Hand-over after the visit to the garden-tool retailer

The customer wants a robotic lawn mower for small private gardens whose owners won't lay a boundary wire. It finds its way with a camera. It sells in the middle of the range, so cost matters, but it must not feel cheap. Plan for 60,000 a year.

**Work**
- Cut at least 160 mm wide, at any height from 35 to 50 mm, set without reaching underneath.
- Climb 30% slopes; drive at 0.25 m/s or more on the level.
- Run 0.7 h per charge at an average draw of 95 W.

**Limits**
- At most 720 mm long, 550 mm wide and 300 mm high.
- At most 15 kg; one person carries it.

**It must fit**
- Their 20 V, 4 Ah slide-on tool pack: 76 by 56 mm, 106.5 mm tall, three contacts 16 mm apart. Owners take it out for other tools.
- Their charging station: two contact arms 202 mm apart, 143 mm above the ground, 20.5 V, at most 1.5 A.
- The sealed camera module that their software is written for: 26 by 30 by 12 mm, 140 degree lens.
- Magnetic strips on the lawn that close off flower beds, and 13.56 MHz tags that mark zones.

**Surroundings and handling**
- It lives outdoors in sun, rain and wet clippings, and gets hosed: IP55.
- People lift it by its rear edge (110 N there) and lean a hand on the top or the battery cover (50 N).
- It runs into things at full speed: 190 N on one front corner.
- Tufts and roots push back on the cutting unit with up to 100 N. It should ride over them.
- The stop control takes a 200 N blow.

**Safety**
- IEC 60335-2-107 applies. The blades must stand still within two seconds of a stop or of the mower being lifted.

**Design reasoning**

Positions are in mm from the floor under the drive axle: x rearward, y to the right, z up.

**What the lawn asks**

1. **Slope sets the drives.** At the 15 kg limit the weight is 147 N. On 30%, with rolling drag on grass taken as 0.15, the pull is 147 × (0.287 + 0.144) = 63 N. On a 112 mm wheel radius, shared by two wheels, that is 3.6 N m each. I buy 42 mm brushless planetary gearmotors rated 5 N m at 27 rpm, which gives π × 0.224 × 27/60 = 0.32 m/s.

**Where wheels, blade and battery go**

2. **Two large driven wheels in front, one caster behind.** Three contacts always touch an uneven lawn; four would rock. Driving at the rear would put small casters first at every root. The price is grip: about 70% of the weight rests on the drive wheels, so climbing forwards needs a friction of at least 0.3/0.7 = 0.43, and more with drag and as weight shifts back. Hence 20 lugs in each of two staggered rows, 9.5 mm high.

3. **The blade axis sits 42 mm right of the middle.** The pack should stand low, beside the deck's opening. With a central blade, less than 48 mm would remain inside the tub wall for a pack 56 mm wide. The cost falls on the left: the cut ends at y -48 and the hub cap at y -247, so 199 mm stays uncut along a wall there, against 115 mm on the right.

**Keeping the wheel's load off the gearbox**

4. **Each wheel has its own bearings.** The tyre's middle lies 60 mm outside the gearmotor's face. Three times the static load, 155 N, on the bare 8 mm shaft would give 9.3 N m and about 185 MPa, all carried by the gearbox's bearings. A die-cast A380 support therefore holds a 6902 and a 6802, 18 mm apart between centres. The outer one sees 155 × 37.5/18 = 323 N, inside its static rating of at least 800 N. A lip seal and an O-ring close the support.

5. **Steel clamps steel.** A sintered stainless hub, moulded into the PP-GF30 wheel disc, sits on two flats of the 303 shaft. The M8 lock nut presses it on a shoulder, so no plastic creeps in the clamp.

**A deck that climbs over what it meets**

6. **Three swinging blades on a 180 mm circle.** A 70 W brushless motor drives the disc directly: 0.25 N m at 2,500 rpm is 65 W. At 5 A and 18 V it takes 90 W, so 25 W become heat in a closed cup. Lobes under the die-cast cup lead this into a 2 mm aluminium plate in the disc's draught. I estimate a 30 K rise, to be tested.

7. **Four 60 mm links, not a plain vertical slide.** A slide would take a push from the front without rising. These links rise 5 degrees toward the deck. About 10 N of deck, less 2.7 N taken by a spring, lifts at 7.3/tan 5° = 83 N without friction. But a push at the shield's lip, 123 mm below links 22 mm apart, loads their 5 mm pins with 2 × 123/22 + 1 = 12 times itself, so they bind above a friction of 60 × sin 5°/(5 × 12) = 0.09; dry steel on nylon has more. Steeper links would drive the mast into the cover, which it clears by only 2 mm at full height and float, so the pins need rolling bearings. Eleven sloped skids before the shield's lip help. The float is 15 mm.

8. **A screw sets the height.** An M12 × 1.75 brass screw in an acetal carriage has a lead angle near 3 degrees, so any friction above 0.05 holds it. At 70 rpm it moves 2 mm/s, so the 30 mm range takes 15 s. Its 250 N is far above the deck's weight; a current limit stops it near 400 N. The carriage runs on two 10 mm pins.

**Dry inside, wet outside**

9. **One sealed tub.** A PP-GF30 tub and PC-ABS cover hold the main board, drives and harness. A silicone seal 3.9 mm high in a 3 mm groove is squeezed 23% by 16 screws. An EPDM bellows closes the moving deck, and a membrane lets the air breathe. Sealing every unit alone would need many more seals.

10. **The battery well is outside the seal.** The pack can be changed in the rain; the well drains through the tub's floor. Foam in the lid leaves the pack only 1.5 mm to rise; its own latch isn't used.

**Seeing, docking, stopping**

11. **The camera looks 26.5 degrees below the horizon** from about 220 mm up, behind glass that faces forward and down under a hood. The vision board hangs under a finned A380 heat sink. Each front pod holds a magnetometer for the strips; the tag reader lies in a bay under the tub. Charging contacts of 68 by 19 mm stand at y ±101, z 143.

12. **Stop and lift.** The button moves 5 mm over two Hall sensors, and either one cuts the drives. A lifted mower lets its caster drop 10 mm, which a Hall board of its own reads; a tilt sensor watches for a raised nose. Up to the 17 degrees of a 30% slope, though, a lift looks like a climb and the blades run on. The drive wheels' loss of load must be sensed too; how is to be worked out. The driver shorts the blade motor's windings to brake it.

**Making, at 60,000 a year**

- Injection moulding: ASA for front shell, wings, tail and hub caps; PC-ABS for hood, lid, console, surround and sealed cover; PP-GF30 for structure; PA6-GF30 for most deck parts, acetal for the carriage; PC for bezel and ports; PP for pods; TPE, moulded on, for the drive tyres. Main walls are 3 to 4 mm, drafted, and most screws run along the mould's opening.
- Die casting: wheel supports, motor cup, heat sink; only the supports' faces and seats and the screw holes are machined.
- Stamping: caster fork, blades, contacts, cooling plate. Heading: pins and blade screws. Turning: wheel shafts, lift screw, blade hub. Sintering: wheel hubs.
- Rubber moulding: seals, bellows, caster tyre, keypad. Die cutting: foam gaskets, key foil.
- Bought: motors, bearings, shaft seals, O-rings, pack, camera, magnets, standard screws.

**Cables**

- Most bundles run along the tub's walls to plugs near the main board's edges. Those to pods, ports, console and tag reader leave through moulded EPDM seals.
- The blade motor's 7 mm cable lies in a flat loop under the cover, which takes up the deck's travel.
- The camera plugs into a sealed M12 socket from outside, and the charging leads end in ring terminals at the ports, so the front comes off without opening the tub.

**Assembly and service**

1. Screw the two drive units into the tub.
2. Lower in the deck with frame, links, lift and bellows.
3. Fit caster, sensors, main board and harness.
4. Plug the cover's leads while it is held above the tub, then close it; add surround and console.
5. Fit the front shell with ports, hood and wings; plug in the camera; add guard and pods.
6. Fit tail and floors, then shield, cooling plate and blade disc from below.
7. Fit wheels, caps, pack and lid.

Blades come off from below with a hex key; wheels after prising off a cap.

**Check against the brief**

- Size: met, 645 by 494 by 265 mm of 720 by 550 by 300, the width over the hub caps.
- Mass: met on estimate, 13 of 15 kg.
- Cut: met, 180 mm wide for 160, 30 to 60 mm high for 35 to 50, powered.
- Speed: met, 0.32 m/s for 0.25. Slope: torque met, 3.6 of 5 N m; grip on wet grass to be tested.
- Run time: not shown. At 95 W a full new pack gives 18 × 4/95 = 0.76 h; 0.7 h takes 92% of its charge, so an aged pack will miss it, and the station's 20.5 V, less than 4.1 V for each of five cells after the charging diode, may not fill a new one that far. That charge must be measured, and a lower draw or larger pack agreed with the customer. With the wheel and blade motors at rated current, 18 × 8 = 144 W, it falls to 0.5 h.
- Pack and camera: fit met, the pack of 76 by 56 mm in a well of 80 by 60, the camera of 26 by 30 by 12 mm between its cheeks; the lens's full 140 degrees through the window to be tested. Station: position met, docking to be tested. Strips and tags: to be tested.
- IP55: to be tested, above all midway between cover screws, where the squeeze is least. The panel board, with the stop sensors, and the pod boards lie outside the seal and must be coated.
- Sun: to be tested. The unpainted PC-ABS of lid and console, the red PC of the port rims and the orange PP of the wheels need UV-stabilised grades.
- Push on the deck: lifts at 83 N by calculation without friction, but missed with it at the lip; lift there on rolling bearings, lift over the skids and strength at 100 N to be tested.
- Front bump: to be tested. The guard's arm carries 190 N at 103 mm from its outer screw, 20 N m.
- Rear lift, hand and stop-button loads: to be tested.
- Two-second stop: missed for a nose lifted by up to 17 degrees; else, and the rest of the standard: to be tested.
- Cost: not costed; parts and tools must be priced before release.

Weak spots: the feet of most screw bosses, the crossings of the tail's ribs and the console's button pocket have sharp inside corners. They raise stress, so the load tests start there. Those in the tail, by which people lift it, and at the stop button must be rounded.

Open points, not yet in the model that follows:

- Front lift sensing, rolling bearings for the links, rounded corners, coated outer boards, UV-stabilised grades, a lower draw or larger pack: release waits for them.

design.py (build123d, millimetres) builds the pieces and their assembly, and ends with product, the parts list, where each made piece names the folder of its shop programs. Part 1 of 4:

FILE: design.py
"""Camera-guided robotic lawn mower. Origin on the floor under the drive axle; x to the rear, z up, left side at -y."""

import functools
import math

from build123d import *


# Outlines are lists of (u, v, corner radius). A plan gives the right half from front to rear; a profile is seen from the left, as (x, z).
WALL, DRAFT, RIB = 3, 1, 2.2
BOSS_D, PILOT_D, CLEAR_D, WELL_D = 8.4, 3.1, 4.4, 9  # for 3.9 thread-forming screws
SMALL_BOSS_D, SMALL_PILOT_D, SMALL_CLEAR_D = 6.2, 2.3, 3.3  # for 2.9 thread-forming screws
BOARD_T = 1.6
COVE, ROOT, SHUT_OFF = WALL / 2, 0.8, 4  # radii in the corners of walls and at the roots of ribs; the lean of edges at which a mould shuts

# Drive wheels: z runs outward from the wheel's outer face
WHEEL_R, TREAD_R, TYRE_W, WHEEL_Y = 112, 102.5, 56, 238
LUGS, LUG_START, LUG_LENGTH, LUG_SWEEP, LUG_ROOT, LUG_TIP = 20, 5, 32, 6.5, (9, 6), (3.6, 2.6)  # widths at the side and in the middle
DISC_R, DISH_R, DISH_DEPTH, SIDEWALL = 89, 81, 12, 3.5
DRUM_R, DRUM_WALL, HUB_LENGTH, LINER_SCREW_R, DISC_RIBS = 97, 4, 48, 70, (44, 40)  # depths of the long and the short ribs
SPOKES, SPOKE_CORE = (90, 210, 330), [(21.2, 20, 0.7), (26, 14.4, 2), (40.5, 14, 1.2), (37.7, 19.4, 1.2), (29.5, 16.6, 8), (22.3, 21.5, 0.7)]
LARGE_POCKET = [(31, -15.5, 3), (37.5, -23.3, 3), (90, -23.3, 0), (90, 23.3, 0), (37.5, 23.3, 3), (31, 15.5, 3)]
SMALL_POCKET = [(40.8, 16, 2.5), (81, 14.5, 2.5), (75, 35, 40), (62.6, 53.8, 2.5)]
CHANNEL_W, CAP_R, CAP_RISE, SPOKE_R, SPOKE_W = (27, 21), 17.5, 9, 76.5, (21, 15)  # widths at hub and tip
HOOK_R, HOOK_W, HOOK_T, BARB = 18, 7, 1.6, 0.7
WHEEL_HUB_L, WHEEL_HUB_FLATS, WHEEL_HUB_NECK, WHEEL_BOSS_D = 22, 19, (16, 3), 27  # steel hub, moulded into the disc

# Wheel drives
MOTOR_Y, GEARMOTOR_D, GEARMOTOR_L, MOTOR_PCD = 150, 42, 120, 35
SUPPORT_BOLT, SUPPORT_T, SUPPORT_L, SUPPORT_NOSE = 22.5, 4, 29.5, 53
BEARING_AT, NOSE_BEARING_AT, SEAL_AT = 19, 38, 44  # from the gearmotor's face
BEARING, NOSE_BEARING, SEAL = (28, 7), (24, 5), (22, 7)  # outside and width of a 6902-2RS, a 6802-2RS and a 15 x 22 x 7 shaft seal
SEATS = (28.03, 23.99)  # the 6902 slides in with retaining compound, the 6802 is pressed in
JOURNAL_D, TRACK_D, SLEEVE_D, SHOULDER_D = 15, 14.97, 18, 17
SHAFT_D, SHAFT_FLATS, THREAD_AT, SHAFT_END = 12, 9.5, 73, 89
FLATS_AT = WHEEL_Y - MOTOR_Y - DISH_DEPTH - WHEEL_HUB_L
SLEEVE_AT, SLEEVE_DEPTH, SET_SCREWS_AT = 3, 17.45, (7.5, 14)

# Chassis tub and sealed cover
RIM_Z, TUB_WALL, FLANGE, DECK_Z = 172, 4, 5.5, 195
TUB_PLAN = [(-118, 98, 20), (-88, 138, 20), (48, 138, 20), (85, 108, 20), (205, 108, 30), (344, 48, 15)]
FRONT_FLOOR, MID_FLOOR, REAR_FLOOR = 76, 100, 150
TUB_PROFILE = [(370, REAR_FLOOR, 0), (252, REAR_FLOOR, 3), (243, MID_FLOOR, 6), (32, MID_FLOOR, 3), (28, FRONT_FLOOR, 6), (-140, FRONT_FLOOR, 0)]
TRAY_Z = 184
COVER_PROFILE = [(370, TRAY_Z, 0), (249, TRAY_Z, 2), (243, DECK_Z, 7), (-68, DECK_Z, 20), (-140, 176, 0)]
COVER_RIBS, END_RIB_Z = (68, 112), 194
RIM_SCREWS = [(-128, 45), (-122, 109), (-60, 148), (36, 148), (105, 118), (180, 118), (256, 97), (342, 58.5)]
RIM_PEGS, RIM_PEG_D, PEG_SLOT = [(-42, -148), (140.5, 118)], 5, 8  # they locate the cover on the tub: one in a hole, the other in a slot that points at it
GROOVE, SEAL_SIZE = (1, -3.5, 3), (3.4, 3.9)  # groove: inner edge, outer edge, depth
ENTRIES, ENTRY_Z, ENTRY_D, CABLE_D = (-62, -24, 24, 62), 118, 12, 4  # cable entries in the front wall
CAMERA_ENTRY_D, PLUG_THREAD, PLUG_BEND, PLUG_ARM = 16.4, 8.5, 26, 29  # the camera's M12 socket between them, and its angled plug
BAY_ENTRY, TRAY_ENTRY, BREATHER = (-52, 0), (280, -38), (68, -30)
CROSS_RIBS = [(-72, -150, -54), (-72, 54, 150), (-44, -150, 150), (84, -97, 97), (215, -125, -15)]  # on the tub's floor: x, from y, to y
LENGTH_RIBS, CRADLES, RIB_H = (-92, -54, 54, 92), (-76, 76), 14
BAY_PLAN, BAY_Z, BAY_SCREWS = [(-98, 30, 6), (-34, 30, 6)], 98, [(-66, 40)]  # accessory bay
READER_SCREWS = [(-66, 19)]

# Front shell
SHELL_PLAN = [(-175, 37, 1), (-190, 39, 1), (-181.5, 133, 6), (-132, 163, 40), (45, 163, 20), (76, 131, 5)]
SHELL_Z, CREASE_Z = 215.5, 143
SHELL_PROFILE = [(100, SHELL_Z, 0), (-42, SHELL_Z, 20), (-127, 188, 60), (-181, 166.5, 10), (-210, 165.5, 0)]
SHELL_RIM = [(100, 152, 0), (-40, 152, 10), (-66, 95, 10), (-112, 95, 10), (-179, 120.5, 0), (-260, 120.5, 0)]
PLINTH_PLAN = [(-170, 52, 2), (-182, 62, 2), (-175, 126, 6), (-126, 153, 30), (0, 153, 5)]
PLINTH_PROFILE = [(100, SHELL_Z, 0), (-80, SHELL_Z, 0), (-200, 163.5, 0)]
SIDE_RING, SIDE_RING_D, SIDE_RING_Y = (-90, 125), 52, 174
RECESS_FACET = (157.5, 18)  # the middle recess leans back from this height, by this angle
VENT_AT, VENT_STEP, VENT_ROWS, VENT_D = (-171, 165), (2.8, 1.2, 2.4), (3, 5, 6, 6, 6, 5, 4, 3, 2), 1.3
BLISTERS, BLISTER_Y, BLISTER_Z = ((-40, -10), (2, 44)), (118, 140), 226.5
SHELL_SCREWS, SHELL_SCREW_Z, SHELL_FEET = [(-8, 98), (42, 80)], 208, [(-116, 128)]
BUFFER_PLAN, BUFFER_PROFILE = [(53, 90, 5), (73, 90, 5)], [(90, 234, 0), (60, 234, 8), (40, 229, 0)]  # the open lid leans on it

# Charging ports
PORT_Y, PORT_W, PORT_H, PORT_X, PORT_RAKE = 101, 85, 34.6, -186, 5.5
PORT_BAND, PORT_LENGTH, PORT_FLOOR, PORT_WALL = 4.3, 27, 34, 1.6
PORT_EAR, CONTACT_SIZE, CONTACT_T, STUD_D = (44, 17), (68, 19), 1, 3

# Camera hood and heat sink
LENS_AT, CAMERA_TILT = (-205.5, 218.5), 38.5
HOOD_PLAN, HOOD_WALL = [(-30, 41.5, 15), (170, 41.5, 0)], 3.5  # in the camera's plane
HOOD_PROFILE = [(-260, 150, 0), (-59.5, 150, 0), (-61, 226.5, 4), (-260, 278, 0)]
HOOD_SCREWS = [(-128, 26, 222), (-80, 26, 217)]
BEZEL_END, BEZEL_T, BEZEL_SUNK, WINDOW_PLAN, WINDOW_T = 44, 2.8, 1, [(-20, 27, 8), (38, 27, 3)], 1.1
CHIN, DRIP_EDGE = (56.3, -5.7), (1.8, 38, 0.9)  # the tip of the facet under the window, and the bar over it
LENS_FRONT, LENS_RAISE, APERTURE_D = (2, 0, 5.5), 25, 19  # behind the window the module is tipped up, to 26.5 degrees below the horizon
CAMERA_CASE, CAMERA_LENS, CAMERA_WALL = (26, 30, 12), (14, 9.5), 2.4
SINK_PLAN, SINK_Z = [(-59, 40, 6), (-18, 54, 20), (50, 54, 8)], 213
SINK_PROFILE = [(70, 237, 0), (-22, 237, 30), (-70, 217, 0)]
SINK_FINS, SINK_PITCH, SINK_FIN_H = 7, 15, 7.5
SINK_SCREWS, GASKET_T, GASKET_FREE, GASKET_HOLE = [(-24, 41), (39, 43)], 2, 3, 8.6
SINK_FOOT_D, SINK_FOOT_Z, SINK_HOLE, POST_HOLE = 7.6, SINK_Z - GASKET_T - 1, 13, 6.6  # the feet stand in the cover and set the gasket's squeeze
VISION_AT, VISION_SIZE, VISION_HOLES = (8, 0, 228), (52, 68), [(-21, 30), (21, 30)]

# Wings: the top is lofted through three lengthwise curves, z at each x of WING_STATIONS
WING_PLAN = [(-189, 55, 2), (-165, 43, 3), (-70, 43, 10), (-17, 60, 2), (-24, 130, 100), (-16, 187, 2), (-103, 187, 25), (-179.5, 136, 7)]
WING_STATIONS = (-200, -165, -135, -103, -60, -5)
WING_CURVES = {30: (172, 186.5, 199.5, 212, 230, 244), 120: (169, 188, 205, 223, 239, 247), 200: (166, 195, 220, 238, 246, 251)}
WING_EDGE, WING_RIB_Y = 7.5, 147
WING_SCREWS = [(-150, 101, 182), (-62, 75, SHELL_Z), (-62, 132, SHELL_Z)]

# Guard and pods
GUARD_FINS, GUARD_PITCH, GUARD_FIN_T, GUARD_X = 8, 30.7, 4.4, -150
GUARD_PROFILE = [(-130, 52, 0), (-130, 105, 0), (-183, 104, 4), (-190, 91, 4), (-170, 54, 5)]
FIN_PROFILE = [(GUARD_X, 50.5, 0), (GUARD_X, 108, 0), (-194, 107, 2), (-204, 91, 4), (-180, 52, 6)]
GUARD_SCREWS, GUARD_SCREW_Z, GUARD_SEAT = (30.7, 92), 88, -138
POD_AT, POD_LEAN, POD_SIZE, POD_DEPTH, POD_CHAMFER = (-187, 195, 80), 10, (52, 91, 15), 23, 5
POD_RECESS = (18, 44, 7, 5)
POD_SCREWS, POD_ENTRY, POD_BOARD = [(-15, 0), (15, 0)], (2, -36), 16.5
PADDLE_RIBS, PADDLE_RIB_SPAN = (76, 89.2), (112, 222)

# Tail
TAIL_PLAN, TAIL_Z, TAIL_EDGE = [(124, 236, 4), (272, 236, 14), (405, 105, 14), (415, 50, 30)], 141, 11
TAIL_CORNER, TAIL_FALL, TAIL_RISE, TAIL_REAR, NOTCH_Y = (124, 236, 116), 0.16, 0.27, (352, 0.31), 110.5
SKIRT_RIM, SKIRT_BAND = [(440, 64, 0), (290, 64, 10), (264, 49, 6), (153, 49, 3), (100, 102, 0)], 10
SKIRT_HOLES, SKIRT_HOLE_D = [(326, 72), (342, 77)], 3  # in the slanted rear facets, as (x, z)
SKIRT_SCREWS = [(138, 160), (150, 222), (258, 222), (332, 158), (398, 62)]
TAIL_SCREWS, TAIL_SCREW_Z = [(160, 118), (240, 104), (292, 40)], 145
TAIL_RIB_DEPTH, TAIL_RIBS, TAIL_SPINES = 18, (208, 304, 355, 365, 375), [(110, 355, 143), (258, 430, 27), (258, 430, 53)]  # crosswise at x; lengthwise from x, to x, at y
FLOOR_PLAN, FLOOR_Z = [(146, 68, 4), (362, 68, 4), (362, 141, 6), (270, 231.5, 12), (146, 231.5, 4)], (60, 72)
FLOOR_SCREWS, FLOOR_RIBS = [(172, 186), (246, 186), (296, 132)], (158, 172, 200, 214)

# Battery lid and bay
LID_PLAN, LID_Z, LID_TOP, LID_CHAMFER = [(80, 95, 3), (199, 95, 8), (241, 45, 8)], 199, 234.5, 5
GRIP_PLAN, GRIP_H, GRIP_PEGS = [(213, 31, 6), (227, 31, 6)], 3.8, [(220, 12)]
HINGE, LID_SWING, DOME_Z, LID_MAGNETS = (86, 224), 106, 226, [(224, 22)]
HINGE_LUGS, LUG_T, HINGE_PIN_L, FINGER_NOTCH = (74.5, 86.5), 4, 20, (42, 227.5)  # notch: width, top
BATTERY_AT, BATTERY_SIZE, BATTERY_Z, BATTERY_FLOOR = (153, -50.5), (76, 56), 119.5, 116  # 20 V, 4 Ah slide-on pack
POLES, RAIL_Y, SCOOP, SCOOP_Z = (-16, 0, 16), 14, (104, 26, 8), 205  # plus, thermistor and minus; finger room at the ends of the pack
DRAIN_AT, DRAIN_D, DRAIN_TOP, DRAIN_GASKET = (153, -29.5), 8.4, 110.1, (18, 7.6, 4)  # the well drains through the tub's floor
POLE_T, POLE_W, POLE_BEND, POLE_FOOT, POLE_H = 1, 9, 2.4, (-7, 4.5), 14  # battery contacts
PAD_SIZE, PAD_T, WELL_RIM = (114, 73, 10), 4, 228.8  # foam in the lid, and the rim that it seals on

# Surround, console and stop button
SURROUND_PLAN, SURROUND_Z = [(78, 129, 3), (208, 129, 40), (353.5, 64, 18)], 198
SURROUND_RIM = [(400, 165.5, 0), (258, 165.5, 12), (228, 149, 12), (50, 149, 0)]
CONSOLE_PLAN, CONSOLE_Z = [(244, 46, 6), (222, 72, 1), (250, 80, 5), (341, 50, 14)], 215.5
CHEEK_PLAN = [(207, 90, 1), (227, 66.2, 1), (272, 66.2, 1), (272, 85, 3), (207, 100, 1)]
CHEEK_PROFILE = [(280, 198, 0), (241, 218.5, 10), (190, 218.5, 0)]
CONSOLE_SCREWS, SURROUND_SCREWS = [(261, 66), (331, 33)], [(121, 118.5), (290, 82)]
BUTTON_X, BUTTON_SIZE, BUTTON_TOP, BUTTON_Z, BUTTON_TRAVEL = 301, (42, 90, 8), 227, 211.5, 5
STEM_Y, STEM_D, STEM_Z, STOP_MAGNET_Y = 29, 6.2, 198, 17
PANEL_AT, PANEL_HOLES = (262, 0, 200), [(0, 53), (0, -53), (0, 4)]
PANEL_PLAN = [(-13, 58, 2), (13, 58, 2), (13, 21.5, 2), (48, 21.5, 2), (54, 16, 2), (75, 16, 2)]
PANEL_SOCKET = (9.5, 10)
KEYS, KEY_D = [(x, y) for x in (-6, 6) for y in (18, 38)], 9
KEY_FOIL, FOIL_T = (29, 38, 3, (0, 28)), 0.25
DISPLAY_Y, DISPLAY_SIZE, RAIN_AT = -25, (22, 46, 10), (331.5, 9)

# Caster
CASTER_X, TRAIL, CASTER_R, CASTER_W, CASTER_SIDE_R, CASTER_HUB_R = 327, 25, 55, 56, 49.5, 39.5
POST_D, POST_Z, POST_TOP = 30, 120, 160
FORK_T, FORK_BEND, FORK_W, FORK_TOP, FORK_END_R, DROP = 3, 4, 59, 119, 18, 10
CASTER_HUB_RING, CASTER_BOSS = (29, 5), (16, 28.2)  # ring: radius, depth; boss: diameter, half length
CASTER_STEM_D, AXLE_D, STEM_TOP, CAP_FOOT = 9.7, 7.8, POST_TOP + DROP + 5, REAR_FLOOR + TUB_WALL  # free in bushes of 10 and 8, which close by 0.08 in their seats

# Cutting deck, at a cutting height of 60
BLADE_AT, BLADE_Z, HEIGHT_RANGE, FLOAT = (148, 42), 60, 30, 15
CUT_R, BLADE_PIVOT_R, BLADE_SIZE, BLADE_HOLE, BLADE_BEVEL = 90, 62, (35, 18, 0.8), 6.3, 20
BLADE_DISC_R, HUB_Z, HUB_SCREW_R, HUB_FLANGE_R, HUB_FLANGE, HUB_SET_SCREW, HUB_FLOOR = 71, 71, 12, 16, 7, 74.5, (66.5, 69)
INSERT_D, INSERT_L, INSERT_HEAD = 5.6, 8, (8, 1)  # the knurl of 6.3 is melted into the hole of 5.6
SHIELD_R, SHIELD_Z, SHIELD_LIP, SHIELD_SCREW_R, SHIELD_PEG = 98, 79.5, 55, 22, (-50, 0)
SKIDS, SKID_PITCH, SKID_T, SKID_TIP = 11, 16, 3.2, (117, 78)
PLATE_R, PLATE_T, LOBE_R, LOBE_ANGLE = (16.7, 72), 2, (19.3, 24.7), 40
CUP_Z, CUP_TOP, CUP_R, CUP_WALL, BLADE_MOTOR = 84, 140, 32.6, 2.2, (57, 46)
CHIMNEY_R, CHIMNEY_Z, FRAME_Z, FRAME_SCREW_R = 52, 128, 129.5, 65
FRAME_RIB = (57, 38.5, 2.4, 9)  # radius, half width beside the guide pins, wall, height
BELLOWS_R, BELLOWS_ENDS, BELLOWS_FOLDS, BELLOWS_SHIFT = (37.2, 52.7), (38, 49.8), 6, 1.7  # a wall of 0.8; under 3 N at 30 mm
LINK_L, LINK_H, LINK_T, LINK_GAP, PIN_D, PIN_L = 60, 8, 4.4, 18, 5, 30
LINK_REST = 5  # the links rise toward the deck, so that a push from the front lifts it
CARRIAGE_X, CARRIAGE_PINS, TONGUE_X, TONGUE_Z, CARRIAGE_WALL = 190, (173, 195), 155, 163.5, 3.5
LIFT_AT, LIFT_MOTOR_Z, SHELF_Z, LIFT_D, LIFT_PITCH, LIFT_TOP, NUT_Z = (219, 42), 163, 167.5, 12, 1.75, 221, (205, 220)
LIFT_COLLAR, LIFT_SET_SCREW, LIFT_THREAD_Z = (14, 165.1, 166.3), 171, 174  # the collar lies between the motor's pilot and a lip of the frame
TOWER_D, SADDLE_R = 35, 18.7  # the carriage's saddle reaches round the motor's tower
GUIDES, GUIDE_D, GUIDE_Z, GUIDE_L, GUIDE_FOOT, BUSH_TOP = [(-7, 26)], 10, 110, 80, (16.4, 106), 191
GUIDE_SEAT, GUIDE_BORES = 10.03, (10.1, 10.3)  # the wider bore takes up the error of the pins' distance
HOME_SENSOR, DROP_SENSOR, MOTOR_ENTRY, CUP_VENT = (224.5, -8, 167), (306.5, 0, 174), (0, 21), (0, -20)
CUP_EARS, CUP_EAR_R, CUP_EAR_HOLE, CUP_GATE, FRAME_EARS = (65, 115, 245, 295), 34, 7.5, 18, (45, 135, 225, 315)

# Boards
MAIN_AT, MAIN_SIZE, MAIN_HOLES = (-14, 0, 146), (140, 190), [(-58, -76), (-58, 76), (58, -76), (58, 76), (58, 0)]
MAIN_SOCKETS = {"battery": (62, -60), "home": (64, -42), "left wheel": (60, -19), "right wheel": (60, 19), "blade": (60, 54), "pack": (44, -88), "panel": (18, -88), "lift": (34, 88), "drop": (14, 88),
                "left pod": (-62, -62), "reader": (-62, -43), "charge minus": (-62, -24), "charge plus": (-62, 24), "right pod": (-62, 62), "vision": (-16, 4)}
VISION_SOCKETS = {"camera": (-13, 0), "main": (13, 0)}
HALL_SIZE, HALL_HOLES, HALL_OFFSET = (18, 46), [(0, 11)], 5.5

UP, DOWN, FORWARD, BACK = (0, 0, 1), (0, 0, -1), (-1, 0, 0), (1, 0, 0)
MAST_X, MAST_PINS = CARRIAGE_X - LINK_L * math.cos(math.radians(LINK_REST)), [z + LINK_L * math.sin(math.radians(LINK_REST)) for z in CARRIAGE_PINS]
LINK_SWING = math.degrees(math.asin((MAST_PINS[0] + FLOAT - CARRIAGE_PINS[0]) / LINK_L)) - LINK_REST
CAMERA = Plane((LENS_AT[0], 0, LENS_AT[1])).rotated((0, CAMERA_TILT, 0))  # z points into the hood
MODULE = Plane(LENS_FRONT).rotated((0, LENS_RAISE, 0))  # in the camera's plane; z runs back from the lens
POD = Plane(POD_AT, x_dir=(math.sin(math.radians(POD_LEAN)), 0, -math.cos(math.radians(POD_LEAN))), z_dir=(math.cos(math.radians(POD_LEAN)), 0, math.sin(math.radians(POD_LEAN))))


def lean(height, draft=DRAFT):
    return abs(height) * math.tan(math.radians(draft))


def polar(r, angle, at=(0, 0)):
    return at[0] + r * math.cos(math.radians(angle)), at[1] + r * math.sin(math.radians(angle))


def pairs(points):
    """Each point on the left and on the right side."""
    return [(p[0], side * p[1], *p[2:]) for p in points for side in (-1, 1)]


def whole(plan):
    return [(x, -y, r) for x, y, r in plan] + plan[::-1]


def flipped(corners):
    return [(x, -y, r) for x, y, r in corners[::-1]]


def oblong(length, width, r=0, at=(0, 0)):
    return [(at[0] + i * length / 2, at[1] + j * width / 2, r) for i, j in ((-1, -1), (1, -1), (1, 1), (-1, 1))]


def outline(corners, inset=0, z=0):
    """The closed wire through anticlockwise corners at height z, moved inward by inset."""
    spots, turns = [Vector(u, v, z) for u, v, _ in corners], []
    for k, (spot, (_, _, r)) in enumerate(zip(spots, corners)):
        come, go = (spot - spots[k - 1]).normalized(), (spots[(k + 1) % len(spots)] - spot).normalized()
        turn = math.atan2(come.cross(go).Z, come.dot(go))
        inward = Vector(0, 0, 1).cross(come + go).normalized()
        corner = spot + inward * (inset / math.cos(turn / 2))
        r = r and max(r - math.copysign(1, turn) * inset, 0.4)
        run, bulge = r * math.tan(abs(turn) / 2), math.copysign(r, turn) * (1 / math.cos(turn / 2) - 1)
        turns.append((corner - come * run, corner + inward * bulge, corner + go * run))
    edges = []
    for k, (start, middle, end) in enumerate(turns):
        if (start - turns[k - 1][2]).length > 1e-4:
            edges.append(Edge.make_line(turns[k - 1][2], start))
        if (end - start).length > 1e-4:
            edges.append(Edge.make_three_point_arc(start, middle, end))
    return Wire(edges)


def tapered(corners, *levels, on=Plane.XY):
    """A solid through the outline at each (height, inset)."""
    return Solid.make_loft([outline(corners, inset, z) for z, inset in levels], ruled=True).moved(on.location)


def drafted(corners, z0, z1, inset=0, draft=DRAFT, on=Plane.XY):
    """A prism that has the outline at z0 and narrows toward z1."""
    return tapered(corners, (z0, inset), (z1, inset + lean(z1 - z0, draft)), on=on)


def prism(corners, z0, z1, inset=0, on=Plane.XY):
    return Solid.extrude(Face(outline(corners, inset, z0)), (0, 0, z1 - z0)).moved(on.location)


def across(profile, inset=0, y0=-400, y1=400):
    return prism(profile, -y1, -y0, inset, Plane.XZ)


def under(profile, inset=0):
    """All below a profile that runs from rear to front."""
    (x1, z1, _), (x0, z0, _) = profile[0], profile[-1]
    return across([(x0, -200, 0), (x1, -200, 0), *profile], inset)


def rim_cut(rim):
    """All below a cover's lower edge, which runs on level to front and rear."""
    return under([(700, rim[0][1], 0), *rim[1:-1], (-500, rim[-1][1], 0)])


def below(z):
    return Solid.make_box(1400, 1000, 400, Plane((-600, -500, z - 400)))


def beneath(point, normal, inset=0):
    """All behind the plane through point, moved inward by inset."""
    return Solid.make_box(1600, 1600, 600, Plane(point, z_dir=normal)).moved(Location(Plane(point, z_dir=normal).from_local_coords((-800, -800, -600 - inset)) - Vector(point)))


def peg(at, way, length, d, draft=0):
    """A round from at along way, of diameter d at its start and growing with the draft."""
    on = Plane(at, z_dir=way)
    return Solid.make_cone(d / 2, d / 2 + math.copysign(lean(length, draft), draft), length, on) if draft else Solid.make_cylinder(d / 2, length, on)


def spun(profile, at=(0, 0, 0)):
    """A profile of (r, z) or (r, z, corner radius) turned about z."""
    wire = outline([(*p, 0)[:3] for p in profile]).moved(Plane.XZ.location)
    return Solid.revolve(Face(wire), 360, Axis.Z).moved(Location(at))


def well(seat, way, length, wall, d=WELL_D):
    """A screw well whose floor's far face lies at seat and whose mouth opens along way; wall 0 gives the hollow, WALL the outside."""
    return peg(Vector(seat) + Vector(way) * (WALL - wall), way, length, d + 1.7 * wall, DRAFT)


def socket(seat, way, length, wall, d=BOSS_D + 1.4):
    """A cup that takes a boss ending at seat and opens along way; wall 0 gives the hollow, WALL the outside."""
    return peg(Vector(seat) - Vector(way) * wall, way, length, d + 1.7 * wall, DRAFT)


def boss(end, way, length, d=BOSS_D):
    return peg(end, way, length, d, 0.6)


def pilot(end, way, depth, d=PILOT_D):
    return peg(end, way, depth, d + lean(depth, 0.5), -0.5)


def one(shape):
    """The single solid of a boolean's result."""
    solids = [s for part in (shape if isinstance(shape, list) else [shape]) for s in part.solids()]
    return max(solids, key=lambda s: s.volume)


def both_sides(shape):
    return [shape, shape.mirror(Plane.XZ)]


def sharp_edges(shape, inside, where=lambda middle: True):
    """The inside or the outside corners of over 40 degrees; where picks among them by their middles."""
    met = {}
    for face in shape.faces():
        for edge in face.edges():
            met.setdefault(edge, []).append((face, edge))
    found = []
    for (first, edge), (second, _) in (pair for pair in met.values() if len(pair) == 2 and where(pair[0][1] @ 0.5)):
        a, b = first.normal_at(edge @ 0.5), second.normal_at(edge @ 0.5)
        if a.get_angle(b) > 40 and (a.cross(b).dot(edge % 0.5) < 0) == inside:
            found.append(edge)
    return found


def rounded(shape, r, where=lambda middle: True, inside=False):
    """The solid with its outside or its inside corners filleted."""
    shape = one(shape)
    return one(shape.fillet(r, sharp_edges(shape, inside, where)))


def level(*heights):
    """Picks the edges that lie at one of these heights."""
    return lambda middle: any(abs(middle.Z - z) < 0.01 for z in heights)


def coved(form, wall, where):
    """A form of the room inside a wall, with its corners filleted by half a wall."""
    return rounded(form, COVE, where) if wall >= WALL else one(form)


def eased(corners, wall):
    """The outline for the room inside a wall, whose rounded corners are opened enough for a fillet to run round them."""
    return [(u, v, r and max(r, 2.5 * wall)) for u, v, r in corners]


# ---------------------------------------------------------------- front shell, wings, camera
@functools.cache
def shell_form(wall):
    """The front shell's outside (wall 0) or the room in it."""
    plan, step = [whole(corners[:1] + eased(corners[1:], wall)) for corners in (SHELL_PLAN, PLINTH_PLAN)]
    body = coved(tapered(plan, (80, wall - 0.8), (CREASE_Z, wall), (230, wall + 3.5)) & under(SHELL_PROFILE, wall), wall, lambda p: p.Z > 160)
    plinth = coved(drafted(step, 150, 230, wall) & under(PLINTH_PROFILE, wall), wall, lambda p: p.Z > 160)
    ramps = [coved(drafted(eased(oblong(x1 - x0, BLISTER_Y[1] - BLISTER_Y[0], 5, ((x0 + x1) / 2, sum(BLISTER_Y) / 2)), wall), 205, 235, wall, 3)
                   & under([(x1 + 20, BLISTER_Z, 0), (x0 + 17, BLISTER_Z, 8), (x0 - 10, BLISTER_Z - 9, 0)], wall), wall, lambda p: p.Z > SHELL_SCREW_Z) for x0, x1 in BLISTERS]
    swing, reach = math.radians(LID_SWING), LID_TOP - HINGE[1]
    open_lid = beneath((HINGE[0] - reach * math.sin(swing), 0, HINGE[1] + reach * math.cos(swing)), (math.sin(swing), 0, -math.cos(swing)), wall)
    buffer = coved(one(drafted(whole(eased(BUFFER_PLAN, wall)), 205, 240, wall) & under(BUFFER_PROFILE, wall)) & open_lid, wall, lambda p: p.Z > SHELL_Z)
    towers = [well((x, y, z), DOWN, z - 170, WALL - wall) for x, y, z in pairs(HOOD_SCREWS)]
    dimples = [well((x, y, SHELL_SCREW_Z), UP, 20, wall) for x, y in pairs(SHELL_SCREWS)]
    cups = [socket(at, UP, 20, wall) for at in pairs(WING_SCREWS[:1])]
    (x, half, _), (z, angle) = SHELL_PLAN[0], RECESS_FACET
    facet = drafted(oblong(40, 2 * half + 1, 0, (x - 10, 0)), 178, 140, -wall) - beneath((x + 0.6, 0, z), (-math.cos(math.radians(angle)), 0, math.sin(math.radians(angle))), wall)
    return one(one(body.fuse(plinth, buffer, *[r for ramp in ramps for r in both_sides(ramp)], *towers)).cut(*dimples, *cups, one(facet)))


def shell_opening():
    """What lies under the shell's edge, with the gap at its rear for the sealed cover."""
    return one(rim_cut(SHELL_RIM).fuse(drafted(oblong(70, 258, 0, (98, 0)), 140, SURROUND_Z + 0.5, draft=SHUT_OFF)))


def port_plane(side):
    """x across the port and outward, z from its mouth to the rear."""
    return Plane((PORT_X, side * PORT_Y, CREASE_Z), x_dir=(0, side, 0), z_dir=(1, 0, 0))


def port_oval(inset=0):
    return oblong(PORT_W - 2 * inset, PORT_H - 2 * inset, PORT_H / 2 - inset - 0.5)


def vent_holes():
    return [peg((VENT_AT[0] + k * VENT_STEP[0], 128, VENT_AT[1] + k * VENT_STEP[1] - row * VENT_STEP[2]), (0, 1, 0), 35, VENT_D) for k, rows in enumerate(VENT_ROWS) for row in range(rows)]


def port_bosses():
    return pairs([(PORT_X + PORT_EAR[0], PORT_Y + k * PORT_EAR[1], CREASE_Z + WALL / 2) for k in (-1, 1)])


def make_front_shell():
    x, z = SIDE_RING
    ring = peg((x, SIDE_RING_Y, z), (0, -1, 0), 20, SIDE_RING_D, 2) - peg((x, SIDE_RING_Y, z), (0, -1, 0), 20, SIDE_RING_D - 5.5, -2)
    hung = port_bosses() + [(x, y, RIM_Z) for x, y in pairs(SHELL_FEET)]
    with BuildPart() as shell:
        add([shell_form(0), *both_sides(one(ring))])
        fillet(sharp_edges(shell.part, True, lambda p: level(SHELL_Z)(p) and abs(p.Y) > BLISTER_Y[0] and p.X > BLISTERS[0][0]), ROOT)  # feet of the blisters
        add(shell_form(WALL), mode=Mode.SUBTRACT)
        add(shell_opening(), mode=Mode.SUBTRACT)
        add([one(boss(at, UP, 70) & shell_form(WALL / 2)) for at in hung])
        add([pilot(at, UP, 25) for at in hung] + [peg(Vector(at) + (0, 0, 27.5), UP, 25, 3.6, 1) for at in port_bosses()], mode=Mode.SUBTRACT)
        add([prism(port_oval(), -12, 30, -0.2, port_plane(side)) for side in (-1, 1)], mode=Mode.SUBTRACT)
        add([hole for vent in vent_holes() for hole in both_sides(one(vent - shell_form(WALL + 0.5)))], mode=Mode.SUBTRACT)
        add(prism(whole(SINK_PLAN), 205, 220, -0.8), mode=Mode.SUBTRACT)
        seats = pairs(HOOD_SCREWS + WING_SCREWS) + [(x, y, SHELL_SCREW_Z + WALL) for x, y in pairs(SHELL_SCREWS)]
        add([peg(at, DOWN, WALL, CLEAR_D) for at in seats], mode=Mode.SUBTRACT)
        add(drafted(oblong(34, 25, 11, (-139, 0)), 205, 170), mode=Mode.SUBTRACT)  # way for the camera's plug
    return shell.part


@functools.cache
def wing_top(drop):
    """All under the right wing's curved top, lowered by drop."""
    sections = []
    for y, heights in WING_CURVES.items():
        top = [Vector(x, y, z - drop) for x, z in zip(WING_STATIONS, heights)]
        feet = [Vector(WING_STATIONS[k], y, 120 - drop) for k in (-1, 0)]
        sections.append(Wire([Edge.make_spline(top, parameters=list(map(float, WING_STATIONS))), Edge.make_line(top[-1], feet[0]), Edge.make_line(*feet), Edge.make_line(feet[1], top[0])]))
    return Solid.make_loft(sections)


def wing_prism(inset):
    return tapered(WING_PLAN, (160, inset - 0.3), (260, inset + 1.2))


def make_right_wing():
    rib = drafted(oblong(112, 2.4, 0, (-78, WING_RIB_Y)), 250, 190, draft=0.5) - under([(0, 244, 0), (-64, SHELL_Z + 0.3, 0), *[(x, z + 0.3, 0) for x, z, _ in PLINTH_PROFILE[1:]]])
    with BuildPart() as wing:
        add(one(wing_prism(0) & wing_top(0)) - wing_top(WING_EDGE))
        add(one(wing_prism(WALL) & wing_top(WALL + 0.3)), mode=Mode.SUBTRACT)
        add([one(s & wing_top(WALL / 2)) for s in (one(rib), *[boss(at, UP, 35) for at in WING_SCREWS])])
        add([one(pilot(at, UP, 35) & wing_top(WALL)) for at in WING_SCREWS], mode=Mode.SUBTRACT)
    return wing.part


def make_left_wing():
    with BuildPart() as wing:
        add(make_right_wing().mirror(Plane.XZ))
    return wing.part


@functools.cache
def hood_form(wall):
    form = tapered(whole(HOOD_PLAN), (-10, wall - 0.2), (130, wall + 2.2), on=CAMERA) & across(eased(HOOD_PROFILE, 0.7 * wall), wall)
    return coved(form, wall, lambda p: p.Z > 160 and CAMERA.to_local_coords(p).Z > 0)


def hood_opening():
    return one(beneath(CAMERA.origin, CAMERA.z_dir).fuse(under([(x, z + 0.2, r) for x, z, r in PLINTH_PROFILE])))


def make_camera_hood():
    with BuildPart() as hood:
        add(hood_form(0))
        fillet([e for e in hood.faces().sort_by(Axis.Z)[-1].edges() if e.center().X < -75], 1.5)
        add([hood_form(HOOD_WALL), hood_opening()], mode=Mode.SUBTRACT)
        add([one(boss(at, UP, 40) & hood_form(HOOD_WALL / 2)) for at in pairs(HOOD_SCREWS)])
        add([one(pilot(at, UP, 30) & hood_form(WALL)) for at in pairs(HOOD_SCREWS)], mode=Mode.SUBTRACT)
    return hood.part


def bezel_front():
    """The bezel's face and its chin, as (x, z) in the camera's plane."""
    return [(-60, BEZEL_SUNK, 0), (BEZEL_END, BEZEL_SUNK, 0), (*CHIN, 0)]


def camera_screws():
    """The seats of the module's two side screws, in the camera's plane."""
    return [MODULE.from_local_coords((0, side * (CAMERA_CASE[1] / 2 + CAMERA_WALL + 0.1), CAMERA_LENS[1] + CAMERA_CASE[2] / 2)) for side in (-1, 1)]


def make_camera_bezel():
    """In the camera's plane: z points into the hood."""
    face, back, (tip, low), (bar_t, bar_l, bar_h) = BEZEL_SUNK, BEZEL_SUNK + BEZEL_T, CHIN, DRIP_EDGE
    plate = across([*bezel_front(), (tip, low + BEZEL_T + 0.4, 0), (BEZEL_END + 0.7, back, 0), (-60, back, 0)])
    plan = drafted(whole([HOOD_PLAN[0], (tip + HOOD_WALL, HOOD_PLAN[0][1], 0)]), low - 1, back + 1, HOOD_WALL)
    (x, y, z), half = camera_screws()[1], CAMERA_CASE[1] / 2
    cheek = across([(-7, back, 0), (18, back, 0), (x + 6, z + 5, 3), (-6.5, z + 5, 3)]) & tapered(oblong(60, CAMERA_WALL + 0.15, 0, (0, half + CAMERA_WALL / 2 + 0.05)), (back, -0.1), (z + 5, 0.1))
    seat = beneath(MODULE.from_local_coords((0, 0, CAMERA_LENS[1])), MODULE.z_dir)
    ledges = [drafted(oblong(RIB, 2 * half + 1, 0, (15, 0)), back, z + 5, draft=0.5), *both_sides(drafted(oblong(RIB, 5, 0, (-4, half - 2)), back, z + 5, draft=0.5))]
    with BuildPart() as bezel:
        add([one(plate & plan), drafted(oblong(bar_t, bar_l, 0.6, (WINDOW_PLAN[0][0] - 1.5, 0)), face, face - bar_h, draft=10)])
        add(prism(whole(WINDOW_PLAN), face, face + WINDOW_T, -0.15), mode=Mode.SUBTRACT)
        add(both_sides(one(cheek)) + [one(ledge & seat) for ledge in ledges])  # the module lies on the sloped ledges, between two cheeks
        add([peg((x, side * (half - 0.5), z), (0, side, 0), 5, SMALL_CLEAR_D) for side in (-1, 1)], mode=Mode.SUBTRACT)
        add(peg((0, 0, back), DOWN, BEZEL_T, APERTURE_D, 20), mode=Mode.SUBTRACT)
    return bezel.part


@functools.cache
def sink_form(wall):
    return one(tapered(whole(SINK_PLAN), (SINK_Z - 5, wall - 0.25), (250, wall + 2)) & under(SINK_PROFILE, wall))


def sink_holes():
    """The tapped holes, as (mouth, thread, depth)."""
    x, y, z = VISION_AT
    return [((u, v, SINK_FOOT_Z), 4, SINK_HOLE) for u, v in pairs(SINK_SCREWS)] + [((x + u, y + v, z + BOARD_T), 3, POST_HOLE) for u, v in pairs(VISION_HOLES)]


def make_heat_sink(tapped=True):
    x, y, _ = VISION_AT
    crest = under([(70, 231, 0), (36, 237 + SINK_FIN_H, 12), (-22, 237 + SINK_FIN_H, 36), (-70, 219.5, 0)])
    ribs = [(k - (SINK_FINS - 1) / 2) * SINK_PITCH for k in range(SINK_FINS)]
    fins = [drafted(oblong(46 - x0, 6.4, 3, ((46 + x0) / 2, v)), 218, 248, draft=3) & crest for v in ribs for x0 in [-56 if abs(v) < 35 else -32]]
    with BuildPart() as sink:
        add([sink_form(0), *map(one, fins)])
        add([sink_form(WALL), below(SINK_Z)], mode=Mode.SUBTRACT)
        add([one(peg(at, UP, 29, SINK_FOOT_D if d == 4 else SMALL_BOSS_D, DRAFT) & sink_form(WALL / 2)) for at, d, _ in sink_holes()])
        if tapped:
            add([peg(at, UP, depth, d) for at, d, depth in sink_holes()], mode=Mode.SUBTRACT)
        add(drafted(oblong(20, 20, 3, (x, y)), 235, 232, draft=5))  # pad over the processor
    return sink.part


def port_mouth():
    return beneath((0, 0, 0), (-math.sin(math.radians(PORT_RAKE)), 0, math.cos(math.radians(PORT_RAKE))))


def make_port_rim():
    with BuildPart() as rim:
        add(drafted(port_oval(), -6, PORT_LENGTH, draft=0.6))
        add([drafted(port_oval(PORT_BAND), -6, PORT_LENGTH, draft=0.6), port_mouth()], mode=Mode.SUBTRACT)
    return rim.part


def port_cup_form(wall):
    return rounded(drafted(port_oval(PORT_BAND), -6, PORT_FLOOR + 2 - 1.25 * wall, wall + 0.15, 0.6), PORT_WALL + 1 - wall, lambda p: p.Z > 0)


def port_ear_holes(length):
    reach, spread = PORT_EAR
    return [peg((k * spread, -WALL, reach), (0, 1, 0), length, CLEAR_D, 0.6) for k in (-1, 1)]


def make_port_cup():
    reach, spread = PORT_EAR
    with BuildPart() as cup:
        add(port_cup_form(0))
        add([port_cup_form(PORT_WALL), port_mouth().moved(Location((0, 0, 0.4)))], mode=Mode.SUBTRACT)
        add([drafted(oblong(13, WALL + 0.1, 0, (k * spread, 0)), PORT_FLOOR + 1, reach + 5, draft=0.5) for k in (-1, 1)])  # ears
        add(port_ear_holes(2 * WALL), mode=Mode.SUBTRACT)
        add(peg((0, 0, PORT_FLOOR), UP, 2, 3.3), mode=Mode.SUBTRACT)
    return cup.part


def make_charge_contact():
    with BuildPart() as contact:
        with BuildSketch():
            SlotOverall(*CONTACT_SIZE)
            Circle(STUD_D / 2, mode=Mode.SUBTRACT)
        extrude(amount=CONTACT_T)
    return contact.part


# ---------------------------------------------------------------- guard and pods
def lengthwise(corners, x0, x1, inset=0, draft=DRAFT):
    """A prism along x of an outline in (y, z), narrowing from x0 toward x1."""
    return drafted(corners, x0, x1, inset, draft, Plane.YZ)


@functools.cache
def guard_form(wall):
    half = GUARD_PITCH * (GUARD_FINS - 1) / 2
    body = coved(across(eased(GUARD_PROFILE, 0.7 * wall), wall) & lengthwise(oblong(2 * half + 2, 200, 0, (0, 80)), -125, -210, wall), wall, lambda p: p.X < GUARD_SEAT)
    arms = coved(lengthwise(eased(oblong(2 * POD_AT[1] - 92, 27, 2, (0, POD_AT[2])), 0.8 * wall), -125, -170 + wall, wall, 1.5), wall, lambda p: p.X < GUARD_X)
    wells = [well((GUARD_SEAT, side * y, GUARD_SCREW_Z), FORWARD, 70, wall) for y in GUARD_SCREWS for side in (-1, 1)]
    return one(one(body.fuse(arms)).cut(*wells))


def guard_opening():
    """All behind the guard's rear edge."""
    return beneath((GUARD_X, 0, 0), FORWARD)


def paddle():
    """The plate that closes the right pod."""
    return tapered(oblong(*POD_SIZE), (POD_DEPTH, 0.3), (POD_DEPTH + 3, 1.2), on=POD)


def paddle_ribs():
    """Ribs behind the right paddle."""
    root, (start, end) = POD_AT[1] - POD_SIZE[1] / 2, PADDLE_RIB_SPAN
    reach = prism([(-168.5, root - 3, 0), (GUARD_X, root - 3, 0), (GUARD_X, root, 0), (-160, end, 0), (-168.5, end, 0)], 60, 100)
    room = one(reach - beneath(POD.from_local_coords((0, 0, POD_DEPTH + 1.5)), POD.z_dir))
    strips = [lengthwise(oblong(end - start, 3.2, 0, ((start + end) / 2, z)), -168.5, GUARD_X, draft=0.6) for z in PADDLE_RIBS]
    return [one(strip & room) for strip in strips] + [one(strips[0] & beneath((0, root - 2, 0), (0, 1, 0)))]


def make_guard():
    middles = [(k - (GUARD_FINS - 1) / 2) * GUARD_PITCH for k in range(GUARD_FINS)]
    fins = [one(across(FIN_PROFILE) & tapered(oblong(GUARD_FIN_T, 200, 0, (y, 80)), (GUARD_X, 0), (-206, 0.55), on=Plane.YZ)) for y in middles]
    seats = [(GUARD_SEAT, side * y, GUARD_SCREW_Z) for y in GUARD_SCREWS for side in (-1, 1)]
    tubes = [one(well(at, FORWARD, 14, WALL) - well(at, FORWARD, 14, 0)) for at in seats]
    web = one(lengthwise(oblong(5, 22, 0, (POD_AT[1] - POD_SIZE[1] / 2 - 1.5, POD_AT[2])), -169, GUARD_X) - beneath(POD.from_local_coords((0, 0, POD_DEPTH)), POD.z_dir))
    holes = [peg(POD.from_local_coords((u, v, POD_DEPTH)), POD.z_dir, 3, d, 12) for u, v, d in [*[(*at, CLEAR_D - 0.2) for at in POD_SCREWS], (*POD_ENTRY, 8)]]
    with BuildPart() as guard:
        add([guard_form(0), *fins, *both_sides(one(paddle().fuse(web)))])
        add([guard_form(WALL), guard_opening()], mode=Mode.SUBTRACT)
        fillet(sharp_edges(guard.part, True, lambda p: abs(p.Y) < max(middles) and min(abs(p.Y - y) for y in middles) < GUARD_FIN_T / 2 + 0.1), ROOT)
        fillet(sharp_edges(guard.part, True, lambda p: 0 < abs(p.Y) - max(middles) < GUARD_FIN_T / 2 + 0.1), COVE)  # roots of the arms
        add(tubes + [s for rib in paddle_ribs() for s in both_sides(rib)])
        add([peg(at, FORWARD, WALL, CLEAR_D) for at in seats] + [h for hole in holes for h in both_sides(hole)], mode=Mode.SUBTRACT)
    return guard.part


@functools.cache
def pod_form(wall):
    """z runs from the pod's face to the rear."""
    height, width, r, depth = POD_RECESS
    body = tapered(oblong(*POD_SIZE), (wall, POD_CHAMFER + 0.4 * wall), (POD_CHAMFER + 0.4 * wall, wall + 0.4), (POD_DEPTH + wall, wall))
    return one(body - drafted(oblong(height, width, r), -1, depth + wall, -wall, 3))


def make_pod():
    post = POD_BOARD - POD_RECESS[3] - WALL + 0.5
    with BuildPart() as pod:
        add(pod_form(0))
        add(pod_form(WALL), mode=Mode.SUBTRACT)
        add([boss((u, v, POD_DEPTH), DOWN, POD_DEPTH - 1) for u, v in POD_SCREWS] + [boss((u, v, POD_BOARD), DOWN, post, SMALL_BOSS_D) for u, v in pairs(HALL_HOLES)])
        add([pilot((u, v, POD_DEPTH), DOWN, POD_DEPTH - WALL) for u, v in POD_SCREWS] + [pilot((u, v, POD_BOARD), DOWN, post, SMALL_PILOT_D) for u, v in pairs(HALL_HOLES)], mode=Mode.SUBTRACT)
    return pod.part


# ---------------------------------------------------------------- tail
def tail_height(x, y):
    x0, y0, z0 = TAIL_CORNER
    return min(TAIL_Z, z0 - TAIL_FALL * (x - x0) + TAIL_RISE * (y0 - abs(y)), TAIL_Z - TAIL_REAR[1] * (x - TAIL_REAR[0]))


@functools.cache
def tail_roof(drop):
    """All under the tail's four facets, lowered by drop."""
    x, y, z = TAIL_CORNER
    roof = below(TAIL_Z - drop) & beneath((TAIL_REAR[0], 0, TAIL_Z - drop), (TAIL_REAR[1], 0, 1))
    for side in (-1, 1):
        roof = one(roof) & beneath((x, side * y, z - drop), (TAIL_FALL, side * TAIL_RISE, 1))
    return one(roof)


def tail_prism(wall):
    return tapered(whole(eased(TAIL_PLAN, wall)), (30, wall - 1.2), (160, wall + 1.1))


def skirt_seats(screws=SKIRT_SCREWS):
    """The ends of the bosses that hang from the tail cover."""
    return [(x, y, round(tail_height(x, y)) - 18) for x, y in pairs(screws)]


def tail_notch():
    """Room for the tub and the caster's post."""
    return drafted(whole([(100, NOTCH_Y, 0), (205, NOTCH_Y, 30), (256, 89, 5), (256, POST_D / 2 + 2, 3), (CASTER_X + POST_D / 2 + 2, POST_D / 2 + 2, 16)]), 90, 160, draft=0.6)


def notch_ramp(z0, z1):
    """Where the notch breaks the front wall, a mould's halves shut on this ramp, which lies within the wall's thickness."""
    x = TAIL_PLAN[0][0] + WALL / 3
    return tapered(oblong(20, 2 * NOTCH_Y + 16, 0, (x + 10, 0)), (z0, 0), (z1, WALL / 3))


def tail_wells(wall):
    return [well((x, y, TAIL_SCREW_Z), DOWN, 20, WALL - wall) for x, y in pairs(TAIL_SCREWS)]


@functools.cache
def tail_form(wall):
    return one(coved(tail_prism(wall) & tail_roof(wall), wall, lambda p: p.Z > SKIRT_RIM[0][1]).fuse(*tail_wells(wall)))


def skirt_hole(inset=0, taper=1):
    """The opening inside the skirt's flange."""
    return tapered(whole([(x, y, r) for (x, y, _), r in zip(TAIL_PLAN, (30, 30, 30, 40))]), (60, 26 + inset), (150, 26 + inset + taper))


def tail_room():
    """The room under the tail cover, between its ribs.."""
    fork_sweep = peg((CASTER_X, 0, FORK_TOP + 2), DOWN, 30, 90, 45)
    rib_floor = one(tail_roof(TAIL_EDGE - 0.5) - skirt_hole(6, -4)).fuse(tail_roof(TAIL_RIB_DEPTH), fork_sweep)  # the ribs are deeper inside the skirt's flange
    under_roof = one(tail_roof(WALL / 2) - one(rib_floor))
    plans = [oblong(RIB + 0.6, 520, 0, (x, 0)) for x in TAIL_RIBS] + [oblong(x1 - x0, RIB + 0.6, 0, ((x0 + x1) / 2, side * y)) for x0, x1, y in TAIL_SPINES for side in (-1, 1)]
    ribs = [s for plan in plans for s in (drafted(plan, TAIL_Z, 60, draft=0.5) & under_roof).solids()]
    rim = tail_prism(1 - 2 * WALL)
    cells = rounded(one(tail_prism(-2 * WALL) & tail_roof(WALL)).cut(*ribs), ROOT, lambda p: p.Z > tail_height(p.X, p.Y) - WALL - 0.1 and rim.is_inside(p))
    return one(cells & tail_form(WALL))


def make_tail_cover():
    seats = skirt_seats(SKIRT_SCREWS + FLOOR_SCREWS)
    with BuildPart() as cover:
        add(one(tail_form(0) - tail_roof(TAIL_EDGE)).fuse(one(tail_prism(2 * WALL) & tail_roof(2 * WALL))))
        add(tail_room(), mode=Mode.SUBTRACT)
        add(tail_wells(WALL), mode=Mode.SUBTRACT)
        add([one(boss(at, UP, 25) & tail_roof(WALL / 2)) for at in seats])
        fillet(sharp_edges(cover.part, True, lambda p: p.Z > tail_height(p.X, p.Y) - WALL - 0.1 and any(math.hypot(p.X - x, p.Y - y) < BOSS_D / 2 + 0.5 for x, y, _ in seats)), ROOT)
        add([pilot(at, UP, 14) for at in seats] + [peg((x, y, TAIL_SCREW_Z), DOWN, WALL, CLEAR_D) for x, y in pairs(TAIL_SCREWS)], mode=Mode.SUBTRACT)
        add(tail_notch(), mode=Mode.SUBTRACT)
    return cover.part

@functools.cache
def skirt_form(wall):
    return one(coved(tail_prism(wall) & tail_roof(TAIL_EDGE + wall), wall, lambda p: p.Z > SKIRT_RIM[0][1]).cut(*[socket(at, UP, 20, wall) for at in skirt_seats()]))


def skirt_opening():
    """What lies under the skirt's edge, which is cut back to a band behind the drive wheels."""
    arch = drafted(oblong(70, 463, 0, (104, 0)), 40, 150, draft=SHUT_OFF) & tail_roof(TAIL_EDGE + SKIRT_BAND)
    return one(under([(700, SKIRT_RIM[0][1], 0), *SKIRT_RIM[1:], (-100, SKIRT_RIM[-1][1], 0)]).fuse(one(arch)))


def skirt_holes(side):
    (x0, y0, _), (x1, y1, _) = TAIL_PLAN[1:3]
    return [peg((x, side * (y0 + (y1 - y0) * (x - x0) / (x1 - x0) - 8), z), (0, side, 0), 40, SKIRT_HOLE_D) for x, z in SKIRT_HOLES]


def make_skirt():
    with BuildPart() as skirt:
        add(skirt_form(0))
        add([skirt_form(WALL), skirt_opening()], mode=Mode.SUBTRACT)
        add([skirt_hole(), tail_notch()], mode=Mode.SUBTRACT)
        add([peg(at, DOWN, WALL, CLEAR_D) for at in skirt_seats()] + skirt_holes(-1) + skirt_holes(1), mode=Mode.SUBTRACT)
    return skirt.part


def floor_seats(side):
    return [at for at in skirt_seats(FLOOR_SCREWS) if side * at[1] > 0]


@functools.cache
def floor_form(side, wall):
    """Fills the tail's underside beside the blade shield and the caster's sweep."""
    low, top = FLOOR_Z
    plate = drafted(FLOOR_PLAN if side > 0 else flipped(FLOOR_PLAN), low - wall, top - wall, wall)
    sweeps = [peg((x, y, low - 5), UP, 20, 2 * (r + wall), DRAFT) for x, y, r in ((*BLADE_AT, SHIELD_R + 6), (CASTER_X, 0, TRAIL + CASTER_R + 8))]
    return one(one(plate.cut(*sweeps)).fuse(*[well(at, DOWN, at[2] - top + WALL + 1 - (WALL - wall) / 2, WALL - wall) for at in floor_seats(side)]))


def tail_floor(side):
    ribs = [drafted(oblong(116, RIB + 0.4, 1, (FLOOR_PLAN[0][0] + 64, side * y)), FLOOR_Z[1] - 1, FLOOR_Z[0] - 9, draft=0.6) for y in FLOOR_RIBS]
    room = rounded(floor_form(side, WALL), COVE, level(FLOOR_Z[1] - WALL))
    with BuildPart() as floor:
        add(rounded(floor_form(side, 0), COVE, level(FLOOR_Z[1]), inside=True))
        add([room] + [peg(at, DOWN, WALL, CLEAR_D) for at in floor_seats(side)], mode=Mode.SUBTRACT)
        add(ribs)
        fillet(sharp_edges(floor.part, True, level(FLOOR_Z[1] - WALL)), ROOT)
    return floor.part


def make_tail_floor():
    return tail_floor(-1)


def make_side_guard():
    return tail_floor(1)


# ---------------------------------------------------------------- lid, surround, console
def dome_plan():
    return whole([(92, LID_PLAN[0][1], 9), (LID_PLAN[1][0], LID_PLAN[1][1], 10), (LID_PLAN[2][0], LID_PLAN[2][1], 10)])


@functools.cache
def lid_form(wall):
    return tapered(whole(LID_PLAN), (LID_Z - 4, wall - 0.1), (LID_TOP - LID_CHAMFER - 0.4 * wall, wall + 0.5), (LID_TOP - wall, LID_CHAMFER + 0.4 * wall + 0.5))


def lid_opening():
    notches = [drafted(oblong(11.3, LUG_T + 0.9, 0, (80, side * (y + LUG_T / 2 - 0.25))), HINGE[1] + 7, 210, draft=-3) for y in HINGE_LUGS for side in (-1, 1)]
    notches += [drafted(oblong(16, FINGER_NOTCH[0], 0, (LID_PLAN[-1][0], 0)), LID_Z - 5, FINGER_NOTCH[1], draft=SHUT_OFF)]
    return one(rim_cut([(0, LID_Z, 0), (104, LID_Z, 3), (89, 217, 3), (0, 217, 0)]).fuse(*notches))


def magnet_seats():
    """Where the lid's magnets meet the cover's."""
    return [(x, y, DOME_Z + 3) for x, y in pairs(LID_MAGNETS)]


def magnet_rings(way):
    return [one(peg(at, way, 3.5, 13.6, 2) - peg(at, way, 3, 10.2)) for at in magnet_seats()]


def make_battery_lid():
    with BuildPart() as lid:
        add(lid_form(0))
        add([lid_form(WALL), lid_opening()], mode=Mode.SUBTRACT)
        add(magnet_rings(UP))
        add([peg(at, UP, 3, 10.2) for at in magnet_seats()] + [peg((HINGE[0], side * (HINGE_LUGS[1] + LUG_T), HINGE[1]), (0, side, 0), 5, 4.25) for side in (-1, 1)], mode=Mode.SUBTRACT)
        add([peg((x, y, LID_TOP), DOWN, WALL, 3.1) for x, y in pairs(GRIP_PEGS)], mode=Mode.SUBTRACT)
    return lid.part


def grip_form(wall):
    return tapered(whole(GRIP_PLAN), (LID_TOP - wall, wall), (LID_TOP + GRIP_H - 1.2 - wall / 2, wall + 0.2), (LID_TOP + GRIP_H - wall, wall / 2 + 1.4))


def make_lid_grip():
    with BuildPart() as grip:
        add(grip_form(0))
        add(grip_form(2), mode=Mode.SUBTRACT)
        add([peg((x, y, LID_TOP - WALL), UP, GRIP_H + WALL - 1, 2.9, 0.6) for x, y in pairs(GRIP_PEGS)])  # locating pegs
    return grip.part


@functools.cache
def surround_form(wall):
    return tapered(whole(SURROUND_PLAN), (140, wall - 1.5), (SURROUND_Z - 1.5 - 0.7 * wall, wall), (SURROUND_Z - wall, 0.7 * wall + 1.5))


def surround_opening():
    return one(rim_cut(SURROUND_RIM).fuse(drafted(oblong(20, 255.5, 0, (76, 0)), 140, DECK_Z, draft=SHUT_OFF)))


def make_surround():
    with BuildPart() as surround:
        add(surround_form(0))
        add([surround_form(WALL), surround_opening()], mode=Mode.SUBTRACT)
        add(prism(whole([(70, LID_PLAN[0][1] + 2, 0), (LID_PLAN[1][0], LID_PLAN[1][1] + 2, 10), (LID_PLAN[2][0], LID_PLAN[2][1], 10)]), DECK_Z, SURROUND_Z, 4), mode=Mode.SUBTRACT)
        add(prism(whole([(249, 58, 4), (272, 58, 4), (284, 46, 6), (318, 44, 4), (322, 16, 3), (338, 16, 3)]), DECK_Z, SURROUND_Z), mode=Mode.SUBTRACT)
        add([peg((x, y, SURROUND_Z), DOWN, WALL, CLEAR_D) for x, y in pairs(CONSOLE_SCREWS)], mode=Mode.SUBTRACT)
        add([boss((x, y, RIM_Z + 4), UP, DECK_Z - RIM_Z - 3) for x, y in pairs(SURROUND_SCREWS)])
        add([pilot((x, y, RIM_Z + 4), UP, DECK_Z - RIM_Z - 4) for x, y in pairs(SURROUND_SCREWS)], mode=Mode.SUBTRACT)
    return surround.part


def button_plan():
    return oblong(*BUTTON_SIZE, (BUTTON_X, 0))


@functools.cache
def console_form(wall):
    main = tapered(whole(CONSOLE_PLAN), (SURROUND_Z - wall, wall), (CONSOLE_Z - 1 - 0.7 * wall, wall + 0.5), (CONSOLE_Z - wall, 0.7 * wall + 1.5))
    cheek = one(tapered(CHEEK_PLAN, (SURROUND_Z - wall, wall), (225, wall + 0.6)) & under(CHEEK_PROFILE, wall))
    pocket = tapered(button_plan(), (BUTTON_Z - BUTTON_TRAVEL - wall, -0.5 - wall), (CONSOLE_Z + 1, -0.7 - wall))
    return one(one(main.fuse(*both_sides(cheek))) - pocket)


def make_console():
    x, y, z = PANEL_AT
    floor = BUTTON_Z - BUTTON_TRAVEL - WALL
    feet = [(u, v, SURROUND_Z) for u, v in pairs(CONSOLE_SCREWS)]
    posts = [((x + u, y + v, z + BOARD_T), CONSOLE_Z - WALL - z - BOARD_T) for u, v in PANEL_HOLES]
    sleeves = [(u, v, z + BOARD_T) for u, v in pairs([RAIN_AT])]
    with BuildPart() as console:
        add(console_form(0))
        add(console_form(WALL), mode=Mode.SUBTRACT)
        add([boss(at, UP, CONSOLE_Z - SURROUND_Z - 1.5) for at in feet] + [boss(at, UP, h + 1, SMALL_BOSS_D) for at, h in posts] + [boss(at, UP, CONSOLE_Z - at[2] - 1.5, 7.6) for at in sleeves])
        add([boss((BUTTON_X, side * STEM_Y, STEM_Z), UP, floor - STEM_Z + 1, STEM_D + 4.6) for side in (-1, 1)])
        add([pilot(at, UP, CONSOLE_Z - SURROUND_Z - WALL) for at in feet] + [pilot(at, UP, h + 0.5, SMALL_PILOT_D) for at, h in posts], mode=Mode.SUBTRACT)
        add([peg((BUTTON_X, side * STEM_Y, STEM_Z), UP, floor + WALL - STEM_Z, STEM_D + 0.55, -0.6) for side in (-1, 1)], mode=Mode.SUBTRACT)
        add([peg((x + u, y + v, CONSOLE_Z), DOWN, WALL, KEY_D + 0.8) for u, v in KEYS] + [peg((u, v, CONSOLE_Z), DOWN, CONSOLE_Z - w, 4.2, 0.6) for u, v, w in sleeves], mode=Mode.SUBTRACT)
        add([prism(oblong(*DISPLAY_SIZE[:2], 2, (x, DISPLAY_Y)), CONSOLE_Z - depth, CONSOLE_Z, inset) for depth, inset in ((1, -1.15), (WALL, 2))], mode=Mode.SUBTRACT)
        add(prism(oblong(*KEY_FOIL), CONSOLE_Z - FOIL_T, CONSOLE_Z, -0.2).moved(Location((x, y, 0))), mode=Mode.SUBTRACT)
    return console.part


def make_key_foil():
    """Self-adhesive."""
    with BuildPart() as foil:
        add(prism(oblong(*KEY_FOIL), 0, FOIL_T))
    return foil.part
